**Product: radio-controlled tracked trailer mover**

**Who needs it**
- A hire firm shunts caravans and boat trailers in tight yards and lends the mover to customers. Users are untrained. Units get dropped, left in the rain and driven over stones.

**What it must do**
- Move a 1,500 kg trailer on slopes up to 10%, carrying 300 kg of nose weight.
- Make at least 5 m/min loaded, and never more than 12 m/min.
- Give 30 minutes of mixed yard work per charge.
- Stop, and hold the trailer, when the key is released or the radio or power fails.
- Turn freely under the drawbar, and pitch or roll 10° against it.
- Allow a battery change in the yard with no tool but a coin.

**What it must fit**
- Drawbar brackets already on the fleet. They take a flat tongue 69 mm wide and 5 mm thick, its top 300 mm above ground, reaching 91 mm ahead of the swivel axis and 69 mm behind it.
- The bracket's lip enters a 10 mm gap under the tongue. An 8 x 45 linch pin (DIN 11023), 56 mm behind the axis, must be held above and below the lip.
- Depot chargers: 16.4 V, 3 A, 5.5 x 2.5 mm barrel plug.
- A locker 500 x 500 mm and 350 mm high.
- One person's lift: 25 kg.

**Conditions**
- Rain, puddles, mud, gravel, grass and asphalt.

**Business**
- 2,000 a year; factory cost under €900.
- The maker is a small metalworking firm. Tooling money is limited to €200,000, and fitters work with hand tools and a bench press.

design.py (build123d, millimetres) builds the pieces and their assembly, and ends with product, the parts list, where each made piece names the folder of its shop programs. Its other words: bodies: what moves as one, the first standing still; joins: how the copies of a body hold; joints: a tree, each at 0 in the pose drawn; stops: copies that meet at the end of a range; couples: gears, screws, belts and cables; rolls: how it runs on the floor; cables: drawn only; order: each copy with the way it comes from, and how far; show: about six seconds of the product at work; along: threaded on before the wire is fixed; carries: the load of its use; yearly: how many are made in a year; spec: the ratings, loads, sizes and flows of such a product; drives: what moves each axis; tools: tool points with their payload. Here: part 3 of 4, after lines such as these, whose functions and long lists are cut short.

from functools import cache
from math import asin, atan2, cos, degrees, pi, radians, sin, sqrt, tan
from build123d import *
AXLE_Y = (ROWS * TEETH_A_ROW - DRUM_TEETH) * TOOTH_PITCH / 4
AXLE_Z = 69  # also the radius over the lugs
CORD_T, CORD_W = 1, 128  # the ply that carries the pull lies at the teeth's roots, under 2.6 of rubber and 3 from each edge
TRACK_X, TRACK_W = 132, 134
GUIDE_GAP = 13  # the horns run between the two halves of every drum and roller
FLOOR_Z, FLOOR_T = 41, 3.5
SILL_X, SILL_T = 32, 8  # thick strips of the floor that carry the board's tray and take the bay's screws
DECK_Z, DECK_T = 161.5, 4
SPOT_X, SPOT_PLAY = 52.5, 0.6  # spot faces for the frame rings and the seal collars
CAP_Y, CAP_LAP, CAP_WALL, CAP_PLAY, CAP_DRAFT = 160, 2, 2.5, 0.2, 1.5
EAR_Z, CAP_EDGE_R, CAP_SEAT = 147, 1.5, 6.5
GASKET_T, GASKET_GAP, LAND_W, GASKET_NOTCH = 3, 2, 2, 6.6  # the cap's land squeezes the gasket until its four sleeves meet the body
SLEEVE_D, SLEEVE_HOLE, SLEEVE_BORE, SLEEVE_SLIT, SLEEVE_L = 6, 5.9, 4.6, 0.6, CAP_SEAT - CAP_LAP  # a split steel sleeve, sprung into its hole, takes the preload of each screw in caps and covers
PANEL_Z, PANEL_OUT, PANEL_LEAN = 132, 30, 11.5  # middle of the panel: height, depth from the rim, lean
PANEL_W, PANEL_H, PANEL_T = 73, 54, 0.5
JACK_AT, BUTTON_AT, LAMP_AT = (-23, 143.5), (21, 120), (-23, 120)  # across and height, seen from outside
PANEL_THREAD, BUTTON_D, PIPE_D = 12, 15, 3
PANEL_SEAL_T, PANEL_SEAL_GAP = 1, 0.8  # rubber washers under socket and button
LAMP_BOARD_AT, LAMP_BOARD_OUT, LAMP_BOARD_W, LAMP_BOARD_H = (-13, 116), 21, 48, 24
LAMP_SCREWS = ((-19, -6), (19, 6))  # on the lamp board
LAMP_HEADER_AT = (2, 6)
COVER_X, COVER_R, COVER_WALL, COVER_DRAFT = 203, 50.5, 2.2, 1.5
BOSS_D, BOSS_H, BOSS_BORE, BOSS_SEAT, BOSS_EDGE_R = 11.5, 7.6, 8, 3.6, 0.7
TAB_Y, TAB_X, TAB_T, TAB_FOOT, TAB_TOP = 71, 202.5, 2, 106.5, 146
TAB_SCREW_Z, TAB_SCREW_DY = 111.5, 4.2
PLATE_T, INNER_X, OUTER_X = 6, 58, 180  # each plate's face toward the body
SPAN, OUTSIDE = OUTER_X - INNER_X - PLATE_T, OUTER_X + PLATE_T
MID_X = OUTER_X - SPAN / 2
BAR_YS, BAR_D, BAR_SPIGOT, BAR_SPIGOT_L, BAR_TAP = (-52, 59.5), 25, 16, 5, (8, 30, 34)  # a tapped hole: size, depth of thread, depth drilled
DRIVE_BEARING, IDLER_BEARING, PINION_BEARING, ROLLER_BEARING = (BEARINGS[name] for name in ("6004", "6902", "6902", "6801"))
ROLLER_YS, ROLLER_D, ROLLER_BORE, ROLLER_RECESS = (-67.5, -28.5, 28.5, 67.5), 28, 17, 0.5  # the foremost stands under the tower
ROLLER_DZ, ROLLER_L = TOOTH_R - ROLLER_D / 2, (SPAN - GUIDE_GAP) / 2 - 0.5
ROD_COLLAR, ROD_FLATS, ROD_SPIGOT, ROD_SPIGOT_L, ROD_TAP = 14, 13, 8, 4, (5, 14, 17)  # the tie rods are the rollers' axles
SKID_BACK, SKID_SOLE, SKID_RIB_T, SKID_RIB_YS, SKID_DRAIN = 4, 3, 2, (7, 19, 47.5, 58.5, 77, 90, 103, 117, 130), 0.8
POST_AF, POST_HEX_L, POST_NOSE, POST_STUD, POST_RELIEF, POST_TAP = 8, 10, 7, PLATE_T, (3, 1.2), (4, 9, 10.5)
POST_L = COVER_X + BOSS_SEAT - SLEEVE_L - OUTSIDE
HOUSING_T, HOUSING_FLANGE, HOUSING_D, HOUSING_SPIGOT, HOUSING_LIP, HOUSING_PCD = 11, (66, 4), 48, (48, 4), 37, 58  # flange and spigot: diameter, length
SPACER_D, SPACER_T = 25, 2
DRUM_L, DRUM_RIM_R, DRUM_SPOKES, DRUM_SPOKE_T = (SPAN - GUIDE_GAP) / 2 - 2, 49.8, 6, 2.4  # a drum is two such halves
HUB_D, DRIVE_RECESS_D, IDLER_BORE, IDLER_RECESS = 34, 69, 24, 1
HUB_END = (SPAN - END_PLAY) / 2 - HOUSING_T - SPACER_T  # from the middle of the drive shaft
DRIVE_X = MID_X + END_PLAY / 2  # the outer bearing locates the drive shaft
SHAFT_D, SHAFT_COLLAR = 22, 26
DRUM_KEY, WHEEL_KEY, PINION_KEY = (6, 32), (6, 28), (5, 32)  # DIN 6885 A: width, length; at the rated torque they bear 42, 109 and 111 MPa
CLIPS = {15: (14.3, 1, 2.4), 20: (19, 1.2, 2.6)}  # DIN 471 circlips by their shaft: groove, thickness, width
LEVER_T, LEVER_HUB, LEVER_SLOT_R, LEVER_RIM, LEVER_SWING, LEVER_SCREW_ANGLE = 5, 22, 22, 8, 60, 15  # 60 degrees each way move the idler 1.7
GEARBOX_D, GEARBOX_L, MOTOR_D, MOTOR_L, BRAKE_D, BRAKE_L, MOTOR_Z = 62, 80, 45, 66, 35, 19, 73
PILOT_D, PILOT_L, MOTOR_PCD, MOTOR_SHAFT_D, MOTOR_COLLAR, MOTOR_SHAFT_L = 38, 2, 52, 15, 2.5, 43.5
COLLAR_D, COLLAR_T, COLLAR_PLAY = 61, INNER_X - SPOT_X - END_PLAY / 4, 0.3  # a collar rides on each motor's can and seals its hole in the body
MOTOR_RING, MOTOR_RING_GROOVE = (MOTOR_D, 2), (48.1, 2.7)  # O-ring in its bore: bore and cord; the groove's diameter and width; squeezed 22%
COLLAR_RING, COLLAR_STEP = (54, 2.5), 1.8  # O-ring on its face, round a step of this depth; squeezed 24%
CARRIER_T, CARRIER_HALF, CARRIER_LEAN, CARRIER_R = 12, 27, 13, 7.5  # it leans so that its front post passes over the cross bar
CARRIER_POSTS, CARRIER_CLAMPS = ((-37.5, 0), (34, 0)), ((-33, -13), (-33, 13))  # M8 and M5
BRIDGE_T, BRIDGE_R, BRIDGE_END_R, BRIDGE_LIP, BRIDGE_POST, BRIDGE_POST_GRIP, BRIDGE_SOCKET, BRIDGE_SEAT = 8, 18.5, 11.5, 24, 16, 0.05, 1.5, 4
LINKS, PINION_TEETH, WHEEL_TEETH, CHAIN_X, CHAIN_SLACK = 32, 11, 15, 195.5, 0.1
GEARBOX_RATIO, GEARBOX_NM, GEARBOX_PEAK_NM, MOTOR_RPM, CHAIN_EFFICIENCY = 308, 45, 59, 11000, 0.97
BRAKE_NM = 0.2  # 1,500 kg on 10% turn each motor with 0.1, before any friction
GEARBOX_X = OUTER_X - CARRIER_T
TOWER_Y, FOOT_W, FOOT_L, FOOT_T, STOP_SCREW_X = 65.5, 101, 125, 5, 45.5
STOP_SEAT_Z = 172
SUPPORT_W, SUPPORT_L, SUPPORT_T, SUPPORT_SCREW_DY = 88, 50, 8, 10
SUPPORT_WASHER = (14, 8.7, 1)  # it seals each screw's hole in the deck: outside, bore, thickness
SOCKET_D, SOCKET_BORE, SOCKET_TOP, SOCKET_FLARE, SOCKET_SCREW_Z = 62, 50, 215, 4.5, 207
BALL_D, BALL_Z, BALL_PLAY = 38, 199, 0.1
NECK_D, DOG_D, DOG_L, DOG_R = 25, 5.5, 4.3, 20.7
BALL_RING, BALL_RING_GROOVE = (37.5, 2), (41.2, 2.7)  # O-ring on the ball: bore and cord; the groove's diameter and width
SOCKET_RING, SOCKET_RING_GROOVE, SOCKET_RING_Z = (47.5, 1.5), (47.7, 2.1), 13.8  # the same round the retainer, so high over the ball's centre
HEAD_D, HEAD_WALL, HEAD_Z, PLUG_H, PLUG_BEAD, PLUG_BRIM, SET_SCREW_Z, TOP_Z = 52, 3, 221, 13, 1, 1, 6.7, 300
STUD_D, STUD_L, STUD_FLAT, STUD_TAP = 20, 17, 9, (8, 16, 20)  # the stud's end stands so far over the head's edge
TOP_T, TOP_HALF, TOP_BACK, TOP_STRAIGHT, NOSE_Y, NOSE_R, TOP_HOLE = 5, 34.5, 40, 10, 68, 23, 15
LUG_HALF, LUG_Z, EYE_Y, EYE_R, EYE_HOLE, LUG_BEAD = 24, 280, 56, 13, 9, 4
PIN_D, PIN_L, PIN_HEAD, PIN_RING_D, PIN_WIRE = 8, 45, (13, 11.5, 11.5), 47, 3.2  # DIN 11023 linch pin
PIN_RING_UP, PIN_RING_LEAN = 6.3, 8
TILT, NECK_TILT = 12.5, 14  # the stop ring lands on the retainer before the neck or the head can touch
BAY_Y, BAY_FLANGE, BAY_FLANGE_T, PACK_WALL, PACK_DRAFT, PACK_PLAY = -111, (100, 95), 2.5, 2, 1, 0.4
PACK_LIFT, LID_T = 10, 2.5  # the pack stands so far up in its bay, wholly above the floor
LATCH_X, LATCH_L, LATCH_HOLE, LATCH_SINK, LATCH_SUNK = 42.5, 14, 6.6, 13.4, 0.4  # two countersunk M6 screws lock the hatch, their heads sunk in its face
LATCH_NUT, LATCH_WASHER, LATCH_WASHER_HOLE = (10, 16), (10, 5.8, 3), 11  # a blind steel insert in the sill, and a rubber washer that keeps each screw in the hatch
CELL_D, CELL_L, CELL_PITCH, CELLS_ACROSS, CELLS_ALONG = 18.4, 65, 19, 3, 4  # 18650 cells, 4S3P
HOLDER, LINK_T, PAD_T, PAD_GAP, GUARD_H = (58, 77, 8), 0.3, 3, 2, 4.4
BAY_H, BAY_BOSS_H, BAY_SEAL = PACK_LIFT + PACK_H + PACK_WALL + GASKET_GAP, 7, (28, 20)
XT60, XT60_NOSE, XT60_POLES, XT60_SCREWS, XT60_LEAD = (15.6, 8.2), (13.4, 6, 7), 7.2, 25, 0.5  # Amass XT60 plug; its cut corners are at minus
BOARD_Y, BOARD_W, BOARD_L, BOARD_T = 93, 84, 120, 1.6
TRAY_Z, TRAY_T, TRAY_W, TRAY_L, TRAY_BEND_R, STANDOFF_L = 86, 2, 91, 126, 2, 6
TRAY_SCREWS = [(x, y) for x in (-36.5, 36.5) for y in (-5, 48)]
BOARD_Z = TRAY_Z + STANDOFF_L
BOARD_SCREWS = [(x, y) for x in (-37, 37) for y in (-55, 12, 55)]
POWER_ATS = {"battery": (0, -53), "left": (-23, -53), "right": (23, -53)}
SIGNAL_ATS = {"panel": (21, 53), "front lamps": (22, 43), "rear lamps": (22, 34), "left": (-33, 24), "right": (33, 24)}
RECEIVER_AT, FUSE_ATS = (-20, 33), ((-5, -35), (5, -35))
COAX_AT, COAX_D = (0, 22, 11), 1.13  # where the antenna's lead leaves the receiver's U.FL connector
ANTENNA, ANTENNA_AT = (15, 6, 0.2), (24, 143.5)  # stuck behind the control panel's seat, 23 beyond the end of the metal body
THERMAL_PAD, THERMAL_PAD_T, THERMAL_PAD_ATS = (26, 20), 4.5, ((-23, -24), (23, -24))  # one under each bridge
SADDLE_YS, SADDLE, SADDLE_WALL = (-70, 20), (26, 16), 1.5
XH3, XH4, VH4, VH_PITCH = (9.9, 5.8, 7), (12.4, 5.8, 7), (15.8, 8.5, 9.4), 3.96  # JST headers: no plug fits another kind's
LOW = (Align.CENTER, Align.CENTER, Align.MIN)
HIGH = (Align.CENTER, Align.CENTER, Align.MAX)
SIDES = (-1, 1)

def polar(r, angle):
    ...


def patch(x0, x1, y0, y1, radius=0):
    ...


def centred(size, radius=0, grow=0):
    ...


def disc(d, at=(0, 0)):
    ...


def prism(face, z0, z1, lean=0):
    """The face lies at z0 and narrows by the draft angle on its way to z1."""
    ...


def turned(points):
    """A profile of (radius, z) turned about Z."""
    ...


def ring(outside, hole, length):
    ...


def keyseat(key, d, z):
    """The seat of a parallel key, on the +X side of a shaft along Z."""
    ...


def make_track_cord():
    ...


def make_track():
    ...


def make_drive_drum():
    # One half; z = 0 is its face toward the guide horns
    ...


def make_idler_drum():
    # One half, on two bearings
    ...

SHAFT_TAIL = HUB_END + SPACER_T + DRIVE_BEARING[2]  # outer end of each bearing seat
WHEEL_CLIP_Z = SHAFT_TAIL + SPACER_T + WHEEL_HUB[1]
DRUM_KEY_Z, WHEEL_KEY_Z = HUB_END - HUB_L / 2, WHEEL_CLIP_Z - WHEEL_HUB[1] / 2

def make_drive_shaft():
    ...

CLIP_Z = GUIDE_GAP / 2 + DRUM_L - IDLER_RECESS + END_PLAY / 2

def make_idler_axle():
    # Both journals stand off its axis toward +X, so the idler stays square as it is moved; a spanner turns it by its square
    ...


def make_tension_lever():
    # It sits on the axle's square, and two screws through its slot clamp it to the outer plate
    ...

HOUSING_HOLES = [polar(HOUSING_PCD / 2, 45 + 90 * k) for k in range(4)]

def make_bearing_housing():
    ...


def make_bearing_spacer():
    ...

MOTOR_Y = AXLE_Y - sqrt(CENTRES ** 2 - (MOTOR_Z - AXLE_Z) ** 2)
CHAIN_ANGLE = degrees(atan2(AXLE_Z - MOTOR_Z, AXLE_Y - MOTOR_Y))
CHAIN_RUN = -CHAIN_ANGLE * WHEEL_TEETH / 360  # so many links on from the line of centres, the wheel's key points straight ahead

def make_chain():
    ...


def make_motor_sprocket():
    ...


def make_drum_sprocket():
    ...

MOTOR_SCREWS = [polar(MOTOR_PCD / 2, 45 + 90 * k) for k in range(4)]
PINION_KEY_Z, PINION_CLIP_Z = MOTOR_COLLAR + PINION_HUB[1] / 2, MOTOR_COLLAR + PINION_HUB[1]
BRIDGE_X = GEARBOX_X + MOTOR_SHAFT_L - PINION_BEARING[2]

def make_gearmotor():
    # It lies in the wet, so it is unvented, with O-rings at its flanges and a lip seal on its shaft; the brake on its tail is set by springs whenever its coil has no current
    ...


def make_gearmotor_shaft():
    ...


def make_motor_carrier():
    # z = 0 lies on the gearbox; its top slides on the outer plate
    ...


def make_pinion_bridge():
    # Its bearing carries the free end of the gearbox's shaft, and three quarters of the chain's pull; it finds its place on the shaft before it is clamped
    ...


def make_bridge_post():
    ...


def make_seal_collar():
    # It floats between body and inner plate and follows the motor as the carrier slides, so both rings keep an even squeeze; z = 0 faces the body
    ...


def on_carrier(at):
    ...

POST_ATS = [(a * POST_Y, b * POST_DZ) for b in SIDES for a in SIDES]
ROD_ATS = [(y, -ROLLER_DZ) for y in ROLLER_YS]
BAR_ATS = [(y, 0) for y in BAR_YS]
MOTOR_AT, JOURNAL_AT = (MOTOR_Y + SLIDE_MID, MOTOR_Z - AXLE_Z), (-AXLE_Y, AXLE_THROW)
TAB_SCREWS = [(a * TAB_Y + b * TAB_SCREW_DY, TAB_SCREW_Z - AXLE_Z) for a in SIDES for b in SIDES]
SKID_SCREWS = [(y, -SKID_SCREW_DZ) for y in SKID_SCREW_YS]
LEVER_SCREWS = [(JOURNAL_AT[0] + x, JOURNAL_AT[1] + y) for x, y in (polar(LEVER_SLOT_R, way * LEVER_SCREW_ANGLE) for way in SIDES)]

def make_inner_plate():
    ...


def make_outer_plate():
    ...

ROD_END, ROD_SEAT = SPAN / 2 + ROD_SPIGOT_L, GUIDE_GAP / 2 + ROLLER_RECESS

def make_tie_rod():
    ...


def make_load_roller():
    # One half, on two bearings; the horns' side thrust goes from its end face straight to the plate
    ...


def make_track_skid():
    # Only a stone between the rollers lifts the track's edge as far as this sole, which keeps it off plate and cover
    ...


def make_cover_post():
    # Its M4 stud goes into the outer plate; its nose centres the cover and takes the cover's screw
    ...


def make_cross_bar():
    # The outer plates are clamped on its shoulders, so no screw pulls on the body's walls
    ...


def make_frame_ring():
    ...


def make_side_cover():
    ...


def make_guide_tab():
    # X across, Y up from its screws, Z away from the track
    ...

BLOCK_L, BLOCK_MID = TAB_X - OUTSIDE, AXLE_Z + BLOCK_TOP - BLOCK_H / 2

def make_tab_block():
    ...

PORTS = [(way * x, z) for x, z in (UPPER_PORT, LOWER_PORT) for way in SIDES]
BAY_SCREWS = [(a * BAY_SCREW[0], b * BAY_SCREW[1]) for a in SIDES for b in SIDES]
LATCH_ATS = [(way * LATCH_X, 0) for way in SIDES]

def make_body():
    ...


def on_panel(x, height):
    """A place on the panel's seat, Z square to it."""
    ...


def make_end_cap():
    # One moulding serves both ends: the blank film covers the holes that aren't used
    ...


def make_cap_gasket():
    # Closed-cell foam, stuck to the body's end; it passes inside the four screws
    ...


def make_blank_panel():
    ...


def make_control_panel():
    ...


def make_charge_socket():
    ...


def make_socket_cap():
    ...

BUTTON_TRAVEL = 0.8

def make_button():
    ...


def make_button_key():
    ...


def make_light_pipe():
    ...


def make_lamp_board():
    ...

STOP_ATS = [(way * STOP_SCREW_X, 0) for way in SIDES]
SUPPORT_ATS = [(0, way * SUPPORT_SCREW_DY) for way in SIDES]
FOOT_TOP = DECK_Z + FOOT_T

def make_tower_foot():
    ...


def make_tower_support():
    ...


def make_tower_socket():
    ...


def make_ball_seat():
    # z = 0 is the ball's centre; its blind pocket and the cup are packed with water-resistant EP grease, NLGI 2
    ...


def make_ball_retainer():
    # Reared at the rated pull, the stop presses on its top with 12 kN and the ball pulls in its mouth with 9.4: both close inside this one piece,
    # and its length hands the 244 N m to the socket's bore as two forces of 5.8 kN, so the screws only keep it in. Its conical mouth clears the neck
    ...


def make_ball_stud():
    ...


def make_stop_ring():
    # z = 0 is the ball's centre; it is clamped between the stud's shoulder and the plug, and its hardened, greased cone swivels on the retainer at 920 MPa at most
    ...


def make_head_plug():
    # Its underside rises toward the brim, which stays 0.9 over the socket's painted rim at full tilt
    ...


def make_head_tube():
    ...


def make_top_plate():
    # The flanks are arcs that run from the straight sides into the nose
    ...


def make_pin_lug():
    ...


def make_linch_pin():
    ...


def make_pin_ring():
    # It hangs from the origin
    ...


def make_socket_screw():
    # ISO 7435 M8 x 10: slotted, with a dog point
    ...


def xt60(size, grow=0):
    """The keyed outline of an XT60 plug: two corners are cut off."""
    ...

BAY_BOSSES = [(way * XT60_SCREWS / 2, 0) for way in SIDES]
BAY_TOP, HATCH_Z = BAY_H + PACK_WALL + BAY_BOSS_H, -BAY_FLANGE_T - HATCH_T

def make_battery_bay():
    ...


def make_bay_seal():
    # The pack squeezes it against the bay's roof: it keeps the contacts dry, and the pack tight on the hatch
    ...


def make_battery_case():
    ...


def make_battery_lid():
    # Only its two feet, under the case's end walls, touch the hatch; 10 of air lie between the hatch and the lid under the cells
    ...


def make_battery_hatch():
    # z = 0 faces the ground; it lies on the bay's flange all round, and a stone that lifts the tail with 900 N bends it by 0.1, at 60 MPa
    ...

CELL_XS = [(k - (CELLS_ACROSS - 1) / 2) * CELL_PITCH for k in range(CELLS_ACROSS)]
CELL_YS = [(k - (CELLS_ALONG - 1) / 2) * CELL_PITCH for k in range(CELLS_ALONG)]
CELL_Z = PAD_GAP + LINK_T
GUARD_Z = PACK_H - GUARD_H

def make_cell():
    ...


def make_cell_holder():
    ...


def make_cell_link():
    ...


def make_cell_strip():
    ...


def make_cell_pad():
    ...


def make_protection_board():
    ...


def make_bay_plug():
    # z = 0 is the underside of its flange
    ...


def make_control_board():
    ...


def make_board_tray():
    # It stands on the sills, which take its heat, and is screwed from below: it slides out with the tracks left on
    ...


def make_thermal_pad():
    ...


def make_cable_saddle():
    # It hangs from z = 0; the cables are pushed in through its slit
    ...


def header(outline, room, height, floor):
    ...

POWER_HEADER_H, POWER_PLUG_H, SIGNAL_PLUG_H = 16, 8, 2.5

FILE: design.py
def xt60_male():
    return header(xt60(XT60), xt60(XT60_NOSE, 0.05), POWER_HEADER_H, POWER_HEADER_H - XT60_NOSE[2])


def xt60_female():
    with BuildPart() as plug:
        add(prism(xt60(XT60), 0, POWER_PLUG_H))
        add(prism(xt60(XT60_NOSE), 0, -XT60_NOSE[2]))
    return plug.part


def signal_header(size):
    return header(centred(size), xt60(size, -0.7), size[2], 2)


def signal_plug(size):
    return prism(xt60(size, -0.75), 2 - size[2], SIGNAL_PLUG_H)


def make_receiver():
    # On a header of 2 x 4 pins; the metal body shields it, so its antenna is on a lead
    with BuildPart() as module:
        Box(10.2, 5.1, 8.5, align=LOW)
        add(prism(patch(-7.6, 7.6, -3, 26), 8.5, 9.7))
        add(prism(patch(-5, 5, 5, 15), 9.7, 12))
        add(prism(disc(2.6, COAX_AT[:2]), 9.7, 12))  # U.FL connector
    return module.part


def make_antenna():
    with BuildPart() as antenna:
        extrude(centred(ANTENNA, 0.5), amount=ANTENNA[2])
        Box(4, 2, ANTENNA[2] + COAX_D, align=LOW)  # its lead is soldered on here
    return antenna.part


# ================================================================ standard parts
def screw(d, length, head, height, key, shape="button"):
    r, top = head / 2, (head * 0.2 if shape == "button" else head * 0.45)
    with BuildPart() as part:
        add(turned([(0, -length), (d / 2 - 0.5, -length), (d / 2, 0.5 - length), (d / 2, 0), (r, 0), (r, height * (0.15 if shape == "button" else 0.9)), *([(r * 0.85, height * 0.5)] if shape == "button" else []), (top, height), (0, height)]))
        with BuildSketch(Plane.XY.offset(height)):
            RegularPolygon(key / 2, 6, major_radius=False)
        extrude(amount=-height * 0.55, mode=Mode.SUBTRACT)
    return part.part


@cache
def button_screw(d, length):
    return screw(d, length, {3: 5.7, 4: 7.6, 5: 9.5, 6: 10.5, 8: 14}[d], 0.55 * d, {3: 2, 4: 2.5, 5: 3, 6: 4, 8: 5}[d] * 0.8)


@cache
def cap_screw(d, length):
    return screw(d, length, {4: 7, 5: 8.5, 8: 13}[d], d, 0.75 * d, "cap")


def nut(d, across, height):
    with BuildPart() as part:
        with BuildSketch():
            RegularPolygon(across / 2, 6, major_radius=False)
            Circle(d / 2, mode=Mode.SUBTRACT)
        extrude(amount=height)
    return part.part


def make_set_screw():
    with BuildPart() as part:
        add(turned([(0, -16), (3.4, -16), (4, -15.4), (4, 0), (0, 0)]))
        with BuildSketch():
            RegularPolygon(2, 6, major_radius=False)
        extrude(amount=-6, mode=Mode.SUBTRACT)
    return part.part


def make_latch_screw():
    # ISO 2009 M6: countersunk, with a slot that takes a coin; z = 0 is the top of its head
    with BuildPart() as part:
        add(turned([(0, -LATCH_L), (2.5, -LATCH_L), (3, 0.5 - LATCH_L), (3, -3.3), (5.65, -0.65), (5.65, 0), (0, 0)]))
        Box(1.8, 12, 1.4, align=HIGH, mode=Mode.SUBTRACT)
    return part.part


def make_latch_nut():
    d, length = LATCH_NUT
    return turned([(3, 0), (d / 2, 0), (d / 2, length - 1), (d / 2 - 1, length), (0, length), (0, length - 3), (3, length - 3)])


def make_tapping_screw():
    return turned([(0, -9.5), (0.3, -9.5), (1.45, -7.2), (1.45, 0), (2.75, 0), (2.75, 1.4), (1.8, 2.4), (0, 2.4)])


def make_sleeve():
    # At its free size: the slit narrows as it goes into its hole
    with BuildPart() as sleeve:
        add(ring(SLEEVE_D, SLEEVE_BORE, SLEEVE_L))
        Box(SLEEVE_D, SLEEVE_SLIT, SLEEVE_L, align=(Align.MIN, Align.CENTER, Align.MIN), mode=Mode.SUBTRACT)
    return sleeve.part


def make_clinch_nut():
    return turned([(2, -0.9), (2.7, -0.9), (2.7, 0), (3.95, 0), (3.95, 2), (2, 2)])


def parallel_key(key, d):
    """Lying in its seat, about the shaft's axis."""
    return keyseat(key, d, 0)


def circlip(d):
    groove, thickness, width = CLIPS[d]
    with BuildPart() as clip:
        with BuildSketch():
            with Locations((-0.4, 0)):
                Circle(groove / 2 + width - 0.4)
            with Locations((groove / 2 + 1.5, -2.6), (groove / 2 + 1.5, 2.6)):
                Circle(1.9)
                Circle(0.8, mode=Mode.SUBTRACT)
            Circle(groove / 2, mode=Mode.SUBTRACT)
            Rectangle(groove, 1.6, align=(Align.MIN, Align.CENTER), mode=Mode.SUBTRACT)
        extrude(amount=thickness)
    return clip.part


def bearing_rings(bearing):
    hole, outside, width, split = bearing
    return ring(split, hole, width), ring(outside, split + 0.5, width)


def o_ring(hole, cord):
    with BuildPart() as part:
        Torus((hole + cord) / 2, cord / 2)
    return part.part


# ================================================================ places
def side(s, x, y, z, angle=0, way=1):
    """On the left (s = -1) or right side, Z outward (or inward), X at the angle from +Y toward +Z."""
    return Plane((s * x, y, z), x_dir=(0, *polar(1, angle)), z_dir=(s * way, 0, 0)).location


def upright(s, x, y, z):
    """Z outward and Y up."""
    return side(s, x, y, z, 90 - 90 * s)


def flat(s, x, thickness, y=0, z=AXLE_Z):
    """A flat piece that lies the same way round on both sides, its face toward the body at x."""
    return side(1, s * (x + thickness / 2) - thickness / 2, y, z)


def end(e):
    """The frame of the cap at the blank (e = -1) or the control end."""
    return Plane((0, e * CAP_Y, 0), x_dir=(-e, 0, 0), z_dir=(0, e, 0)).location


def tower(z, x=0, y=0):
    return Pos(x, TOWER_Y + y, z)


def bay(z, x=0, y=0):
    return Pos(x, BAY_Y + y, FLOOR_Z + z)


def pack(z, x=0, y=0):
    return bay(PACK_LIFT + z, x, y)


def on_board(at, z=BOARD_T):
    return Pos(at[0], BOARD_Y + at[1], BOARD_Z + z)


def lamp_board(e, at=(0, 0), z=0):
    return end(e) * Pos(LAMP_BOARD_AT[0] + at[0], LAMP_BOARD_AT[1] + at[1], LAMP_BOARD_OUT - BOARD_T + z)


def halves(x, y, z=AXLE_Z, angle=0):
    """The places of the inner and the outer half of a drum or roller about x, left side first; Z points away from the guide horns."""
    return [side(s, x + way * GUIDE_GAP / 2, y, z, angle, way) for s in SIDES for way in SIDES]


def in_halves(places, length, recess, bearing):
    """The two bearings in each half."""
    return [place * Pos(0, 0, z) for place in places for z in (recess, length - recess - bearing[2])]


def on_motor(s, x, angle=CARRIER_LEAN):
    return side(s, x, MOTOR_Y, MOTOR_Z, angle)


def on_plate(x, ats, way=1):
    """Places on both sides' plates, left side first."""
    return [side(s, x, y, AXLE_Z + z, way=way) for s in SIDES for y, z in ats]


DOWN = Rot(180, 0, 0)
PINION_PHASE = CHAIN_ANGLE + 180 + CHAIN_RUN * 360 / PINION_TEETH
IDLER_PLACES = halves(MID_X, -AXLE_Y)
ROLLER_PLACES = [side(s, MID_X + way * GUIDE_GAP / 2, y, AXLE_Z - ROLLER_DZ, way=way) for s in SIDES for y in ROLLER_YS for way in SIDES]
HOUSING_PLACES = [side(s, MID_X + way * (SPAN / 2 - HOUSING_T), AXLE_Y, AXLE_Z, way=way) for s in SIDES for way in SIDES]
IDLER_BEARING_PLACES = in_halves(IDLER_PLACES, DRUM_L, IDLER_RECESS, IDLER_BEARING)
ROLLER_BEARING_PLACES = in_halves(ROLLER_PLACES, ROLLER_L, ROLLER_RECESS, ROLLER_BEARING)
BRIDGE_ATS, CLAMP_ATS = ([on_carrier(at) for at in ats] for ats in (CARRIER_POSTS, CARRIER_CLAMPS))
PIN_PLACE = tower(TOP_Z, y=-EYE_Y)
NUT_Z = -CAP_WALL
BUTTON_PLACE, JACK_PLACE = (end(1) * on_panel(*at) * Pos(0, 0, PANEL_T + PANEL_SEAL_GAP) for at in (BUTTON_AT, JACK_AT))
ANTENNA_PLACE = end(1) * on_panel(*ANTENNA_AT) * Pos(0, 0, -CAP_WALL) * DOWN

if __name__ == "__main__":
    track, cover, cap, tab, block = make_track(), make_side_cover(), make_end_cap(), make_guide_tab(), make_tab_block()
    inner_plate, outer_plate, rod, roller, post, skid = make_inner_plate(), make_outer_plate(), make_tie_rod(), make_load_roller(), make_cover_post(), make_track_skid()
    drive_drum, idler_drum, shaft, axle, lever = make_drive_drum(), make_idler_drum(), make_drive_shaft(), make_idler_axle(), make_tension_lever()
    housing, spacer, cord, gasket = make_bearing_housing(), make_bearing_spacer(), make_track_cord(), make_cap_gasket()
    bar, frame_ring, collar, carrier, bridge, bridge_post = make_cross_bar(), make_frame_ring(), make_seal_collar(), make_motor_carrier(), make_pinion_bridge(), make_bridge_post()
    gearmotor, motor_shaft, pinion, wheel, chain = make_gearmotor(), make_gearmotor_shaft(), make_motor_sprocket(), make_drum_sprocket(), make_chain()
    drive_rings, idler_rings, pinion_rings, roller_rings = map(bearing_rings, (DRIVE_BEARING, IDLER_BEARING, PINION_BEARING, ROLLER_BEARING))
    small_clip, large_clip, drum_key = circlip(IDLER_BEARING[0]), circlip(DRIVE_BEARING[0]), parallel_key(DRUM_KEY, SHAFT_D)
    thick_washer, panel_nut, saddle = ring(15, 5.3, 2), nut(PANEL_THREAD, 14, 2.5), make_cable_saddle()
    cell, holder, link, strip, pad = make_cell(), make_cell_holder(), make_cell_link(), make_cell_strip(), make_cell_pad()
    tapping, clinch, socket_screw, lamps = make_tapping_screw(), make_clinch_nut(), make_socket_screw(), make_lamp_board()
    male, female, sleeve = xt60_male(), xt60_female(), make_sleeve()
    motor_places, brake_places = ([on_board(ats[name]) for name in ("left", "right")] for ats in (POWER_ATS, SIGNAL_ATS))
    lamp_places = [on_board(SIGNAL_ATS[name]) for name in ("front lamps", "rear lamps")] + [lamp_board(e, LAMP_HEADER_AT) * DOWN for e in SIDES]

    assembly = Compound(children=[
        Location((0, 0, 0)) * make_body(),  # Body-1
        *[end(e) * Pos(0, 0, CAP_LAP) * gasket for e in SIDES],  # Cap gasket
        *[end(e) * cap for e in SIDES],  # End cap
        *[end(e) * Pos(x, z, CAP_LAP) * sleeve for e in SIDES for x, z in PORTS],  # Cap sleeve
        *[end(e) * Pos(x, z, CAP_SEAT) * cap_screw(4, 16) for e in SIDES for x, z in PORTS],  # Cap screw
        end(-1) * on_panel(0, PANEL_Z) * make_blank_panel(),  # Blank panel-1
        end(1) * on_panel(0, PANEL_Z) * make_control_panel(),  # Control panel-1
        *[place * Pos(0, 0, -(PANEL_SEAL_T + PANEL_SEAL_GAP) / 2) * ring(BUTTON_D, PANEL_THREAD, PANEL_SEAL_T) for place in (JACK_PLACE, BUTTON_PLACE)],  # Panel seal
        JACK_PLACE * make_charge_socket(),  # Charge socket-1
        JACK_PLACE * make_socket_cap(),  # Socket cap-1
        BUTTON_PLACE * make_button(),  # Power button-1
        BUTTON_PLACE * make_button_key(),  # Button key-1
        *[end(1) * on_panel(*at) * Pos(0, 0, NUT_Z) * DOWN * panel_nut for at in (JACK_AT, BUTTON_AT)],  # Panel nut
        end(1) * on_panel(*LAMP_AT) * Pos(0, 0, PANEL_T) * make_light_pipe(),  # Light pipe-1
        *[lamp_board(e) * lamps for e in SIDES],  # Lamp board
        *[lamp_board(e, at) * DOWN * tapping for e in SIDES for at in LAMP_SCREWS],  # Lamp screw

        *[side(s, TRACK_X, 0, AXLE_Z, way=-1) * track for s in SIDES],  # Track

        *[side(s, TRACK_X, 0, AXLE_Z, way=-1) * cord for s in SIDES],  # Track cord
        *[upright(s, COVER_X, 0, AXLE_Z) * cover for s in SIDES],  # Side cover
        *[place * sleeve for place in on_plate(OUTSIDE + POST_L, POST_ATS)],  # Cover sleeve
        *[place * cap_screw(4, 12) for place in on_plate(COVER_X + BOSS_SEAT, POST_ATS)],  # Cover screw
        *[upright(s, TAB_X, way * TAB_Y, TAB_SCREW_Z) * tab for s in SIDES for way in SIDES],  # Guide tab
        *[upright(s, OUTSIDE, way * TAB_Y, BLOCK_MID) * block for s in SIDES for way in SIDES],  # Tab block
        *[place * button_screw(4, 25) for place in on_plate(TAB_X + TAB_T, TAB_SCREWS)],  # Tab screw

        *[side(1, 0, y, AXLE_Z) * bar for y in BAR_YS],  # Cross bar
        *[place * frame_ring for place in on_plate(SPOT_X, BAR_ATS)],  # Frame ring
        *[place * ring(23, 8.4, 4) for place in on_plate(OUTSIDE, BAR_ATS)],  # Bar washer
        *[place * button_screw(8, 30) for place in on_plate(OUTSIDE + 4, BAR_ATS)],  # Bar screw
        *[flat(s, INNER_X, PLATE_T) * inner_plate for s in SIDES],  # Inner plate
        *[flat(s, OUTER_X, PLATE_T) * outer_plate for s in SIDES],  # Outer plate
        *[place * rod for place in on_plate(MID_X, ROD_ATS)],  # Tie rod
        *[place * thick_washer for place in on_plate(INNER_X, ROD_ATS, -1) + on_plate(OUTSIDE, ROD_ATS)],  # Rod washer
        *[place * button_screw(5, 16) for place in on_plate(INNER_X - 2, ROD_ATS, -1) + on_plate(OUTSIDE + 2, ROD_ATS)],  # Rod screw
        *[place * post for place in on_plate(OUTSIDE, POST_ATS)],  # Cover post
        *[place * roller for place in ROLLER_PLACES],  # Load roller
        *[place * roller_rings[0] for place in ROLLER_BEARING_PLACES],  # Roller inner ring
        *[place * roller_rings[1] for place in ROLLER_BEARING_PLACES],  # Roller outer ring
        *[upright(s, OUTSIDE, 0, AXLE_Z) * skid for s in SIDES],  # Track skid
        *[place * button_screw(4, 10) for place in on_plate(OUTSIDE + SKID_BACK, SKID_SCREWS)],  # Skid screw

        *[place * housing for place in HOUSING_PLACES],  # Bearing housing
        *[place * Pos(*at, HOUSING_T - HOUSING_FLANGE[1]) * DOWN * button_screw(4, 10) for place in HOUSING_PLACES for at in HOUSING_HOLES],  # Housing screw
        *[place * drive_rings[0] for place in HOUSING_PLACES],  # Bearing inner ring
        *[place * drive_rings[1] for place in HOUSING_PLACES],  # Bearing outer ring
        *[place * drive_drum for place in halves(DRIVE_X, AXLE_Y)],  # Drive drum
        *[side(s, DRIVE_X, AXLE_Y, AXLE_Z) * shaft for s in SIDES],  # Drive shaft
        *[side(s, DRIVE_X + way * DRUM_KEY_Z, AXLE_Y, AXLE_Z) * drum_key for s in SIDES for way in SIDES],  # Drum key
        *[side(s, DRIVE_X + z, AXLE_Y, AXLE_Z) * spacer for s in SIDES for z in (-HUB_END - SPACER_T, HUB_END, SHAFT_TAIL)],  # Bearing spacer
        *[place * idler_drum for place in IDLER_PLACES],  # Idler drum
        *[place * idler_rings[0] for place in IDLER_BEARING_PLACES],  # Idler inner ring
        *[place * idler_rings[1] for place in IDLER_BEARING_PLACES],  # Idler outer ring
        *[side(s, MID_X, -AXLE_Y, AXLE_Z, 90) * axle for s in SIDES],  # Idler axle
        *[side(s, MID_X + way * CLIP_Z, -AXLE_Y, AXLE_Z, way=way) * small_clip for s in SIDES for way in SIDES],  # Circlip
        *[place * lever for place in on_plate(OUTSIDE, [JOURNAL_AT])],  # Tension lever
        *[place * ring(9, 4.3, 0.8) for place in on_plate(OUTSIDE + LEVER_T, LEVER_SCREWS)],  # Lever washer
        *[place * cap_screw(4, 12) for place in on_plate(OUTSIDE + LEVER_T + 0.8, LEVER_SCREWS)],  # Lever screw

        *[on_motor(s, GEARBOX_X) * gearmotor for s in SIDES],  # Gearmotor
        *[on_motor(s, GEARBOX_X, PINION_PHASE) * motor_shaft for s in SIDES],  # Gearmotor shaft
        *[on_motor(s, GEARBOX_X) * carrier for s in SIDES],  # Motor carrier
        *[on_motor(s, GEARBOX_X + CARRIER_T / 2) * Pos(*at) * cap_screw(5, 16) for s in SIDES for at in MOTOR_SCREWS],  # Motor screw
        *[place * button_screw(5, 16) for place in on_plate(OUTSIDE, CLAMP_ATS)],  # Carrier screw
        *[on_motor(s, INNER_X - COLLAR_T) * collar for s in SIDES],  # Seal collar
        *[on_motor(s, INNER_X - COLLAR_T / 2) * o_ring(*MOTOR_RING) for s in SIDES],  # Motor seal
        *[on_motor(s, (SPOT_X + INNER_X - COLLAR_T + COLLAR_STEP) / 2) * o_ring(*COLLAR_RING) for s in SIDES],  # Collar seal
        *[on_motor(s, CHAIN_X, PINION_PHASE) * pinion for s in SIDES],  # Motor sprocket
        *[on_motor(s, GEARBOX_X + PINION_KEY_Z, PINION_PHASE) * parallel_key(PINION_KEY, MOTOR_SHAFT_D) for s in SIDES],  # Motor key
        *[on_motor(s, GEARBOX_X + PINION_CLIP_Z + 0.1, PINION_PHASE) * small_clip for s in SIDES],  # Circlip
        *[on_motor(s, BRIDGE_X) * bridge for s in SIDES],  # Pinion bridge
        *[on_motor(s, BRIDGE_X) * pinion_rings[0] for s in SIDES],  # Pinion inner ring
        *[on_motor(s, BRIDGE_X) * pinion_rings[1] for s in SIDES],  # Pinion outer ring
        *[place * bridge_post for place in on_plate(OUTSIDE, BRIDGE_ATS)],  # Bridge post
        *[place * button_screw(8, 40) for place in on_plate(BRIDGE_X + BRIDGE_SEAT, BRIDGE_ATS)],  # Bridge screw
        *[side(s, CHAIN_X, AXLE_Y, AXLE_Z) * wheel for s in SIDES],  # Drum sprocket
        *[side(s, DRIVE_X + WHEEL_KEY_Z, AXLE_Y, AXLE_Z) * parallel_key(WHEEL_KEY, DRIVE_BEARING[0]) for s in SIDES],  # Sprocket key
        *[side(s, DRIVE_X + WHEEL_CLIP_Z + 0.1, AXLE_Y, AXLE_Z) * large_clip for s in SIDES],  # Sprocket clip
        *[side(1, s * CHAIN_X, MOTOR_Y, MOTOR_Z, CHAIN_ANGLE) * chain for s in SIDES],  # Chain

        tower(DECK_Z) * make_tower_foot(),  # Tower foot-1
        tower(DECK_Z - DECK_T - SUPPORT_T) * make_tower_support(),  # Tower support-1
        *[tower(FOOT_TOP, x, y) * ring(*SUPPORT_WASHER) for x, y in SUPPORT_ATS],  # Support washer
        *[tower(FOOT_TOP + SUPPORT_WASHER[2], x, y) * button_screw(8, 20) for x, y in SUPPORT_ATS],  # Support screw
        *[tower(STOP_SEAT_Z, x, y) * button_screw(4, 10) for x, y in STOP_ATS],  # Deck screw
        tower(FOOT_TOP) * make_tower_socket(),  # Tower socket-1
        tower(BALL_Z) * make_ball_seat(),  # Ball seat-1
        tower(BALL_Z) * make_ball_retainer(),  # Ball retainer-1
        tower(BALL_Z + BALL_RING_GROOVE[1] / 2) * o_ring(*BALL_RING),  # Ball seal-1
        tower(BALL_Z + SOCKET_RING_Z) * o_ring(*SOCKET_RING),  # Socket seal-1
        *[tower(SOCKET_SCREW_Z) * Rot(0, 0, 90 * k) * Pos(DOG_R + 10, 0) * Rot(0, 90, 70) * socket_screw for k in range(4)],  # Socket screw
        tower(BALL_Z) * make_ball_stud(),  # Ball stud-1
        tower(BALL_Z) * make_stop_ring(),  # Stop ring-1
        tower(HEAD_Z) * make_head_plug(),  # Head plug-1
        tower(HEAD_Z + PLUG_H) * make_head_tube(),  # Head tube-1
        tower(TOP_Z - TOP_T) * make_top_plate(),  # Top plate-1
        tower(LUG_Z) * make_pin_lug(),  # Pin lug-1
        tower(HEAD_Z + 2 * PLUG_H) * cap_screw(8, 20),  # Stud screw-1
        tower(HEAD_Z + SET_SCREW_Z, -STUD_FLAT - 16) * Rot(0, -90, 0) * make_set_screw(),  # Stud set screw-1
        PIN_PLACE * make_linch_pin(),  # Linch pin-1
        PIN_PLACE * Pos(0, 0, PIN_RING_UP) * Rot(-PIN_RING_LEAN, 0, 0) * make_pin_ring(),  # Linch ring-1

        bay(0) * make_battery_bay(),  # Battery bay-1
        *[bay(-BAY_FLANGE_T, x, y) * DOWN * cap_screw(4, 10) for x, y in BAY_SCREWS],  # Bay screw
        bay(BAY_H - GASKET_T) * make_bay_seal(),  # Bay seal-1
        bay(BAY_TOP) * make_bay_plug(),  # Bay plug-1
        *[bay(BAY_TOP + 2.5, x, y) * tapping for x, y in BAY_BOSSES],  # Plug screw
        bay(HATCH_Z) * make_battery_hatch(),  # Battery hatch-1
        *[bay(-(BAY_FLANGE_T + LATCH_WASHER[2]) / 2, x) * ring(*LATCH_WASHER) for x, _ in LATCH_ATS],  # Latch washer
        *[bay(HATCH_Z + LATCH_SUNK, x) * DOWN * make_latch_screw() for x, _ in LATCH_ATS],  # Latch screw
        *[bay(0, x) * make_latch_nut() for x, _ in LATCH_ATS],  # Latch nut
        pack(0) * make_battery_case(),  # Battery case-1
        pack(0) * make_battery_lid(),  # Battery lid-1
        *[pack(CELL_Z + CELL_L * (k % 2), x, y) * Rot(180 * (k % 2), 0, 0) * cell for k, y in enumerate(CELL_YS) for x in CELL_XS],  # Cell
        *[pack(z) * holder for z in (CELL_Z, CELL_Z + CELL_L - HOLDER[2])],  # Cell holder
        *[pack(z, y=y) * link for y, z in ((-CELL_PITCH, PAD_GAP), (CELL_PITCH, PAD_GAP), (0, CELL_Z + CELL_L))],  # Cell link
        *[pack(CELL_Z + CELL_L, y=way * CELL_YS[-1]) * Rot(0, 0, 90 - 90 * way) * strip for way in SIDES],  # Cell strip
        *[pack(z) * pad for z in (0, GUARD_Z - PAD_T)],  # Cell pad
        pack(GUARD_Z) * make_protection_board(),  # Protection board-1

        Pos(0, BOARD_Y, TRAY_Z) * make_board_tray(),  # Board tray-1
        *[Pos(x, BOARD_Y + y, FLOOR_Z + SILL_T + TRAY_T) * clinch for x, y in TRAY_SCREWS],  # Tray nut
        *[Pos(x, BOARD_Y + y, FLOOR_Z) * DOWN * ring(9, 4.3, 0.8) for x, y in TRAY_SCREWS],  # Tray washer
        *[Pos(x, BOARD_Y + y, FLOOR_Z - 0.8) * DOWN * button_screw(4, 14) for x, y in TRAY_SCREWS],  # Tray screw
        *[on_board(at, -STANDOFF_L) * ring(4.2, 3, STANDOFF_L) for at in BOARD_SCREWS],  # Standoff
        *[on_board(at, TRAY_T - STANDOFF_L) * make_thermal_pad() for at in THERMAL_PAD_ATS],  # Thermal pad
        on_board((0, 0), 0) * make_control_board(),  # Control board-1
        *[on_board(at) * button_screw(3, 6) for at in BOARD_SCREWS],  # Board screw
        on_board(RECEIVER_AT) * make_receiver(),  # Receiver-1
        ANTENNA_PLACE * make_antenna(),  # Antenna-1
        on_board(POWER_ATS["battery"]) * male,  # Power header-1
        on_board(POWER_ATS["battery"], BOARD_T + POWER_HEADER_H) * female,  # Power plug-1
        *[place * Pos(0, 0, POWER_PLUG_H) * DOWN * female for place in motor_places],  # Motor header
        *[place * Pos(0, 0, POWER_PLUG_H + POWER_HEADER_H) * DOWN * male for place in motor_places],  # Motor plug
        *[place * signal_header(XH4) for place in lamp_places],  # Signal header
        *[place * Pos(0, 0, XH4[2]) * signal_plug(XH4) for place in lamp_places],  # Signal plug
        *[place * signal_header(XH3) for place in brake_places],  # Brake header
        *[place * Pos(0, 0, XH3[2]) * signal_plug(XH3) for place in brake_places],  # Brake plug
        on_board(SIGNAL_ATS["panel"]) * signal_header(VH4),  # Panel header-1
        on_board(SIGNAL_ATS["panel"], BOARD_T + VH4[2]) * signal_plug(VH4),  # Panel plug-1
        *[Pos(0, y, DECK_Z - DECK_T) * saddle for y in SADDLE_YS],  # Cable saddle
    ])


# ================================================================ product
def copies(name, *numbers):
    return [f"{name}-{n}" for n in numbers]


def every(name, count):
    return copies(name, *range(1, count + 1))


def of_side(s, name, each=1, *picks):
    """The copies on one side, which has so many of them, or some of those."""
    return copies(name, *[each * (s > 0) + n for n in picks or range(1, each + 1)])


def one(s, name, each=1, pick=1):
    return of_side(s, name, each, pick)[0]


def made(name, material, finish, **more):
    return {name: {"folder": name.lower().replace(" ", "_"), "material": material, "finish": finish, **more}}


def thread(male, d, pitch, start, stop):
    return {"male": male, "d": d, "pitch": pitch, "from": list(start), "to": list(stop)}


def put(what, way=None, travel=30, **more):
    return {"put": [what] if isinstance(what, str) else what, **({"from": list(way), "travel": travel} if way else {}), **more}


def group(name, *steps):
    return {"group": name, "steps": list(steps)}


def xyz(place, x=0, y=0, z=0):
    return [round(v, 2) for v in (place * Pos(x, y, z)).position]


def axis_of(place, way=1):
    return [round(way * v, 4) for v in Plane(place).z_dir]


NAME = {-1: "left", 1: "right"}
UP, BELOW, AHEAD, BEHIND = (0, 0, 1), (0, 0, -1), (0, 1, 0), (0, -1, 0)
ALUMINIUM, PROFILE, STEEL, SILVER, BLACK = "aluminium 6061-T6", "aluminium 6063-T6", "structural steel S355", "#c9c9cb paint", "#18181a plastic"
GEARMOTOR = (f"sealed DC gear motor IP67, totally enclosed, 14.4 V 200 W short-time, brushed, {MOTOR_RPM} rpm, with a planetary stage set {GEARBOX_D} mm, {GEARBOX_RATIO}:1, {GEARBOX_NM} N m, "
             f"a spring-applied brake {BRAKE_NM} N m 4 W and a thermistor")
LINCH_PIN, BUTTON = "linch pin with spring clip, DIN 11023 8 x 45", "sealed push button switch M12, flat, latching, 24 V 3 A"
RATIO = WHEEL_TEETH / PINION_TEETH

PIECES = {
    **made("Body", PROFILE, "#343436 paint"),
    **made("End cap", "ASA", BLACK), **made("Side cover", "ASA", BLACK), **made("Track", "rubber NR", "#1b1b1c rubber"),
    **made("Blank panel", "PET", "#f0f0f2 plastic"), **made("Control panel", "PET", "#f0f0f2 plastic"),
    **made("Guide tab", "stainless steel 304", "stainless steel"), **made("Tab block", ALUMINIUM, "black anodised"),
    **made("Cross bar", "aluminium 7075-T6", "black anodised"), **made("Frame ring", ALUMINIUM, "aluminium"),
    **made("Motor carrier", ALUMINIUM, "aluminium"), **made("Pinion bridge", ALUMINIUM, "aluminium"), **made("Bridge post", ALUMINIUM, "aluminium"),
    **made("Track skid", "acetal (POM)", BLACK), **made("Tension lever", STEEL, "zinc steel"),
    **made("Inner plate", ALUMINIUM, "black anodised"), **made("Outer plate", ALUMINIUM, "black anodised"),
    **made("Tie rod", "stainless steel 303", "stainless steel", threads=[thread(False, 5, 0.8, (0, 0, e * ROD_END), (0, 0, e * (ROD_END - ROD_TAP[1]))) for e in SIDES]),
    **made("Cover post", "free-cutting steel 11SMnPb30", "zinc steel", threads=[thread(True, 4, 0.7, (0, 0, -POST_RELIEF[1]), (0, 0, -POST_STUD))]),
    **made("Load roller", "acetal (POM)", BLACK), **made("Bearing housing", ALUMINIUM, "aluminium"), **made("Bearing spacer", "stainless steel 303", "stainless steel"),
    **made("Drive drum", PROFILE, "black anodised"), **made("Idler drum", PROFILE, "black anodised"),
    **made("Drive shaft", "alloy steel 42CrMo4", "zinc steel"), **made("Idler axle", "steel C45", "zinc steel"),
    **made("Motor sprocket", "alloy steel 42CrMo4", "blackened steel"), **made("Drum sprocket", "alloy steel 42CrMo4", "blackened steel"),
    **made("Seal collar", ALUMINIUM, "black anodised"), **made("Cap gasket", "foam", "black foam"), **made("Bay seal", "foam", "black foam"),
    **made("Tower foot", STEEL, SILVER), **made("Tower socket", STEEL, SILVER), **made("Tower support", STEEL, "zinc steel"),
    **made("Ball seat", "alloy steel 42CrMo4", "zinc steel"), **made("Ball retainer", "alloy steel 42CrMo4", "zinc steel"), **made("Ball stud", "alloy steel 42CrMo4", "chrome"),
    **made("Stop ring", "alloy steel 42CrMo4", "zinc steel"), **made("Head plug", STEEL, SILVER), **made("Head tube", STEEL, SILVER), **made("Top plate", STEEL, SILVER), **made("Pin lug", STEEL, SILVER),
    **made("Battery bay", "PC-ABS V0", BLACK), **made("Battery case", "PC-ABS V0", "#3a3d42 plastic"), **made("Battery lid", "PC-ABS V0", "#3a3d42 plastic"),
    **made("Battery hatch", ALUMINIUM, "black anodised"),
    **made("Cell link", "steel DC01", "nickel"), **made("Cell strip", "steel DC01", "nickel"), **made("Cell pad", "foam", "black foam"),
    **made("Board tray", "aluminium 5052-H32", "aluminium"), **made("Control board", "FR4", "green"), **made("Lamp board", "FR4", "green"),
    "Gearmotor": {"bought": GEARMOTOR, "material": "steel", "finish": "zinc steel", "grams": 1900, "threads": [thread(False, 5, 0.8, (x, y, 0), (x, y, -12)) for x, y in MOTOR_SCREWS]},
    "Gearmotor shaft": {"bought": GEARMOTOR, "material": "steel", "finish": "steel", "grams": 90},
    "Track cord": {"bought": f"rubberised aramid cord fabric {CORD_T} x {CORD_W}, nylon faced, wound endless", "material": "fabric", "finish": "#1b1b1c fabric", "grams": 120},
    "Chain": {"bought": f"roller chain ISO 606 08B-1, {LINKS} links, greased, closed by a riveted link", "material": "steel", "finish": "blackened steel", "grams": 280},
    # The static ratings are 5, 2.2 and 1 kN; at peak torque the outer 6004 bears 4 kN and the pinion's 6902 bears 1.9
    **{f"{name} {which} ring": {"bought": f"BEARING {size}"} for name, size in (("Bearing", 6004), ("Idler", 6902), ("Pinion", 6902), ("Roller", 6801)) for which in ("inner", "outer")},
    **{name: {"bought": f"parallel key DIN 6885 A {w} x {w} x {length}", "material": "steel C45", "finish": "steel"} for name, (w, length) in (("Drum key", DRUM_KEY), ("Sprocket key", WHEEL_KEY), ("Motor key", PINION_KEY))},
    **{name: {"bought": f"circlip DIN 471 {d} x {CLIPS[d][1]}", "material": "spring steel", "finish": "blackened steel", "flexible": True} for name, d in (("Circlip", 15), ("Sprocket clip", 20))},

    **{name: {"bought": f"ORING {hole}x{cord}", "material": f"rubber {grade}"} for name, (hole, cord), grade in (
        ("Ball seal", BALL_RING, "NBR"), ("Socket seal", SOCKET_RING, "NBR"), ("Motor seal", MOTOR_RING, "FKM"), ("Collar seal", COLLAR_RING, "FKM"))},  # FKM bears the 130 C of a motor's can
    "Support washer": {"bought": "bonded sealing washer {1} x {0} x {2}, with an NBR lip".format(*SUPPORT_WASHER), "material": "steel", "finish": "zinc steel"},
    "Socket screw": {"bought": "slotted set screw with dog point ISO 7435 M8 x 10", "material": "steel", "finish": "blackened steel", "threads": [thread(True, 8, 1.25, (0, 0, 0), (0, 0, DOG_L - 10))]},
    "Linch pin": {"bought": LINCH_PIN, "material": "steel", "finish": "brass", "grams": 31},
    "Linch ring": {"bought": LINCH_PIN, "material": "spring steel", "finish": "brass", "grams": 9},
    "Charge socket": {"bought": "sealed DC charging socket 5.5 x 2.5, M12 panel mount, 30 V 8 A", "material": "PA6", "finish": BLACK, "grams": 6, "threads": [thread(True, PANEL_THREAD, 1, (0, 0, 0), (0, 0, -9))]},
    "Socket cap": {"bought": "tethered dust cap for a 5.5 socket", "material": "rubber", "finish": "black rubber", "grams": 1},
    "Power button": {"bought": BUTTON, "material": "PA6", "finish": "#e6e6e8 plastic", "grams": 4, "threads": [thread(True, PANEL_THREAD, 1, (0, 0, 0), (0, 0, -9))]},
    "Button key": {"bought": BUTTON, "material": "PA6", "finish": "#e6e6e8 plastic", "grams": 0.3},
    "Panel seal": {"bought": f"sealing washer {PANEL_THREAD} x {BUTTON_D} x {PANEL_SEAL_T}", "material": "rubber EPDM", "finish": "black rubber"},
    "Panel nut": {"bought": "panel nut M12 x 1", "material": "brass", "finish": "nickel", "grams": 1.5, "threads": [thread(False, PANEL_THREAD, 1, (0, 0, 0), (0, 0, 2.5))]},
    "Light pipe": {"bought": "panel light pipe 3 x 8", "material": "PC", "finish": "#c4cccc plastic", "grams": 0.1},
    "Cell": {"bought": "lithium-ion cell 18650, 3.7 V 3.0 Ah, 20 A, in a nickel-plated steel can", "material": "steel", "finish": "#3f7fbf plastic", "grams": 47},
    "Cell holder": {"bought": "spacer grid for 3 x 4 of 18650, 19 pitch", "material": "PC-ABS V0", "finish": BLACK, "grams": 9},
    "Protection board": {"bought": "lithium protection and balancing board (BMS) 4S 14.8 V 60 A, with thermistor and XT60 socket", "material": "FR4", "finish": "green", "grams": 35},
    "Bay plug": {"bought": "flanged plug XT60E-M, 60 A", "material": "PA6", "finish": "#e8b818 plastic", "grams": 6},
    **{name: {"bought": f"{kind}, 60 A", "material": "PA6", "finish": "#e8b818 plastic", "grams": 4} for name, kind in {
        "Power header": "board connector XT60PB-M", "Power plug": "cable plug XT60-F", "Motor header": "board connector XT60PB-F", "Motor plug": "cable plug XT60-M"}.items()},
    **{name: {"bought": kind, "material": "PA6", "finish": "white plastic", "grams": grams} for name, kind, grams in (
        ("Signal header", "board connector JST B4B-XH-A", 0.5), ("Signal plug", "cable plug JST XHP-4", 0.4), ("Brake header", "board connector JST B3B-XH-A", 0.4),
        ("Brake plug", "cable plug JST XHP-3", 0.3), ("Panel header", "board connector JST B4P-VH", 1.2), ("Panel plug", "cable plug JST VHR-4N", 1.2))},
    "Receiver": {"bought": "radio receiver module nRF24L01+, 2.4 GHz 0 dBm, 3.3 V, with a U.FL connector for an external antenna", "material": "FR4", "finish": "#1c2c48 plastic", "grams": 3},
    "Antenna": {"bought": f"self-adhesive flex antenna 2.4 GHz, {ANTENNA[0]} x {ANTENNA[1]}, on a coaxial lead of 150 with a U.FL plug", "material": "PET", "finish": BLACK},
    "Thermal pad": {"bought": f"soft thermal pad {THERMAL_PAD[0]} x {THERMAL_PAD[1]} x {THERMAL_PAD_T}, 3 W/mK", "material": "silicone", "finish": "#8aa4c0 rubber", "grams": 6},
    "Cable saddle": {"bought": "self-adhesive wire saddle 26 x 16", "material": "PA6", "finish": "white plastic", "grams": 2},
    "Bar washer": {"bought": "hardened washer DIN 6340 8.4 x 23 x 4", "material": "steel", "finish": "zinc steel"},
    "Rod washer": {"bought": "thick washer DIN 7349 5.3 x 15 x 2, A2", "material": "stainless steel 304", "finish": "stainless steel"},
    **{name: {"bought": f"compression limiter for M4, split sleeve {SLEEVE_BORE} x {SLEEVE_D} x {SLEEVE_L}", "material": "stainless spring steel 301", "finish": "stainless steel"} for name in ("Cap sleeve", "Cover sleeve")},
    "Tray washer": {"bought": "NYLON M4", "finish": BLACK},  # it seals the screw's hole in the floor
    "Latch washer": {"bought": "rubber washer {1} x {0} x {2}".format(*LATCH_WASHER), "material": "rubber EPDM", "finish": "black rubber"},
    "Latch screw": {"bought": f"slotted countersunk screw ISO 2009 M6 x {LATCH_L}, A2", "material": "stainless steel 304", "finish": "stainless steel", "threads": [thread(True, 6, 1, (0, 0, -3.3), (0, 0, -LATCH_L))]},
    "Latch nut": {"bought": "closed-end threaded insert M6 in M{} x {}".format(*LATCH_NUT), "material": "stainless steel 303", "finish": "stainless steel",
                  "threads": [thread(False, 6, 1, (0, 0, 0), (0, 0, LATCH_NUT[1] - 3)), thread(True, LATCH_NUT[0], 1.5, (0, 0, 0), (0, 0, LATCH_NUT[1] - 1))]},
    "Lever washer": {"bought": "ISO7089 M4", "finish": "zinc steel"},
    # But for the hatch's two, every screw or insert that goes into metal has a locking patch (DIN 267-28), which also seals its thread; it isn't drawn
    "Stud set screw": {"bought": "ISO4026 M8x16", "finish": "blackened steel"},
    **{name: {"bought": standard, "finish": "stainless steel"} for name, standard in {
        "Cap screw": "ISO4762 M4x16", "Cover screw": "ISO4762 M4x12", "Deck screw": "ISO7380 M4x10", "Tab screw": "ISO7380 M4x25", "Bay screw": "ISO4762 M4x10",
        "Tray screw": "ISO7380 M4x14", "Skid screw": "ISO7380 M4x10", "Rod screw": "ISO7380 M5x16"}.items()},
    **{name: {"bought": standard, "finish": "zinc steel"} for name, standard in {
        "Bar screw": "ISO7380 M8x30", "Housing screw": "ISO7380 M4x10", "Motor screw": "ISO4762 M5x16", "Carrier screw": "ISO7380 M5x16",
        "Bridge screw": "ISO7380 M8x40", "Lever screw": "ISO4762 M4x12", "Support screw": "ISO7380 M8x20", "Stud screw": "ISO4762 M8x20", "Lamp screw": "TAPPING 2.9x9.5",
        "Plug screw": "TAPPING 2.9x9.5", "Tray nut": "CLINCH M4", "Standoff": f"STANDOFF M3x{STANDOFF_L}", "Board screw": "ISO7380 M3x6"}.items()},
}

BOARD_PLUGS = ["Power plug-1", *every("Motor plug", 2), *every("Brake plug", 2), "Panel plug-1", *every("Signal plug", 2)]
BOARD_PARTS = ["Receiver-1", *(plug.replace("plug", "header") for plug in BOARD_PLUGS)]
BODIES = {
    "frame": ["Body-1"],
    "head": ["Ball stud-1", "Stop ring-1", "Head plug-1", "Head tube-1", "Top plate-1", "Pin lug-1", "Stud screw-1", "Stud set screw-1"],
    "pin": ["Linch pin-1"], "ring": ["Linch ring-1"], "key": ["Button key-1"], "hatch": ["Battery hatch-1", *every("Latch washer", 2)],
    "battery": ["Battery case-1", "Battery lid-1", "Protection board-1", *every("Cell", 12), *every("Cell holder", 2), *every("Cell link", 3), *every("Cell strip", 2), *every("Cell pad", 2)],
}
JOINS = [
    ["Tower socket-1", "Tower foot-1", "weld"], ["Head tube-1", "Head plug-1", "weld"], ["Top plate-1", "Head tube-1", "weld"], ["Pin lug-1", "Head tube-1", "weld"],  # MAG
    ["Blank panel-1", "End cap-1", "glue"], ["Control panel-1", "End cap-2", "glue"], ["Light pipe-1", "Control panel-1", "glue"], ["Antenna-1", "End cap-2", "glue"],  # films and antenna are self-adhesive
    ["Socket cap-1", "Charge socket-1", "press"],  # a rubber plug that a finger pulls out
    ["Battery lid-1", "Battery case-1", "weld"],  # ultrasonic; the ridge that melts away isn't drawn
    *[[f"Track-{k}", f"Track cord-{k}", "overmould"] for k in (1, 2)],
    *[[piece, "Body-1", "glue"] for piece in every("Cap gasket", 2) + every("Cable saddle", 2)],
    ["Bay seal-1", "Battery bay-1", "glue"],
    # What closes a hole in the body for good is screwed, and bedded in sealant that carries no load
    *[[piece, "Body-1", "glue"] for piece in ["Battery bay-1", "Tower support-1", *every("Cross bar", 2)]], ["Bay plug-1", "Battery bay-1", "glue"],
    *[[pad, "Board tray-1", "glue"] for pad in every("Thermal pad", 2)], ["Cell pad-1", "Battery lid-1", "glue"], ["Cell pad-2", "Protection board-1", "glue"],
    *[[cell, holder, "press"] for cell in every("Cell", 12) for holder in every("Cell holder", 2)],
    *[[f"Cell-{3 * row + k}", link, "weld"] for link, rows in (("Cell link-1", (0, 1)), ("Cell link-2", (2, 3)), ("Cell link-3", (1, 2)), ("Cell strip-1", (0,)), ("Cell strip-2", (3,))) for row in rows for k in (1, 2, 3)],  # spot welds
    *[[strip, "Protection board-1", "solder"] for strip in every("Cell strip", 2)],
    *[[fixing, "Board tray-1", "press"] for fixing in every("Tray nut", 4) + every("Standoff", 6)],
    *[[sleeve, one(s, piece), "press"] for name, piece in (("Cap sleeve", "End cap"), ("Cover sleeve", "Side cover")) for s in SIDES for sleeve in of_side(s, name, 4)],
    *[[part, "Control board-1", "solder"] for part in BOARD_PARTS],
    *[[f"Signal header-{2 + k}", f"Lamp board-{k}", "solder"] for k in (1, 2)],
    *[[f"{kind} plug-{k}", f"{kind} header-{k}", "press"] for kind, count in (("Power", 1), ("Motor", 2), ("Brake", 2), ("Panel", 1), ("Signal", 4)) for k in range(1, count + 1)],  # plugged by hand and held by their contacts
]
LATCH_OUT, HATCH_OUT = 7 * 360, 15  # seven turns free each screw
JOINTS = [
    # The tower turns without end, and the drawbar's bracket keeps it upright in use
    {"name": "tower", "type": "ball", "on": "frame", "moves": "head", "at": xyz(tower(BALL_Z)), "axis": UP, "range": {"tilt": [-TILT, TILT], "lean": [-TILT, TILT], "turn": [-180, 180]}, "holds_by": ["Ball seal-1", "Ball stud-1"]},
    {"name": "pin", "type": "slide", "on": "head", "moves": "pin", "at": xyz(PIN_PLACE), "axis": UP, "range": [0, PIN_L + 3], "comes_out": True, "after": {"ring": -80}, "holds_by": "hand"},
    {"name": "ring", "type": "hinge", "on": "pin", "moves": "ring", "at": xyz(PIN_PLACE, z=PIN_RING_UP), "axis": [1, 0, 0], "range": [-80, 0], "holds_by": ["Linch ring-1", "Linch pin-1"]},
    {"name": "button", "type": "slide", "on": "frame", "moves": "key", "at": xyz(BUTTON_PLACE), "axis": axis_of(BUTTON_PLACE, -1), "range": [0, BUTTON_TRAVEL], "holds_by": ["Button key-1", "Power button-1"]},
    {"name": "hatch", "type": "slide", "on": "frame", "moves": "hatch", "at": xyz(bay(HATCH_Z)), "axis": BELOW, "range": [0, HATCH_OUT], "comes_out": True,
     "after": {"left latch": LATCH_OUT, "right latch": LATCH_OUT}, "holds_by": ["Latch screw-1", "Battery hatch-1"]},
    {"name": "battery", "type": "slide", "on": "frame", "moves": "battery", "at": xyz(pack(0)), "axis": BELOW, "range": [0, BAY_TOP + 5], "comes_out": True,
     "after": {"left latch": LATCH_OUT, "right latch": LATCH_OUT, "hatch": HATCH_OUT}, "holds_by": ["Battery hatch-1", "Battery lid-1"]},
]
COUPLES, DRIVES = [], []
STOPS = [{"joint": f"tower.{way}", "at": at, "between": ["Stop ring-1", "Ball retainer-1"]} for way in ("tilt", "lean") for at in (-TILT, TILT)]
ROLLERS = 2 * len(ROLLER_YS)  # halves on a side; the odd ones are the inner


def bearing(s, name, each, k):
    return [one(s, f"{name} {which} ring", each, k) for which in ("inner", "outer")]
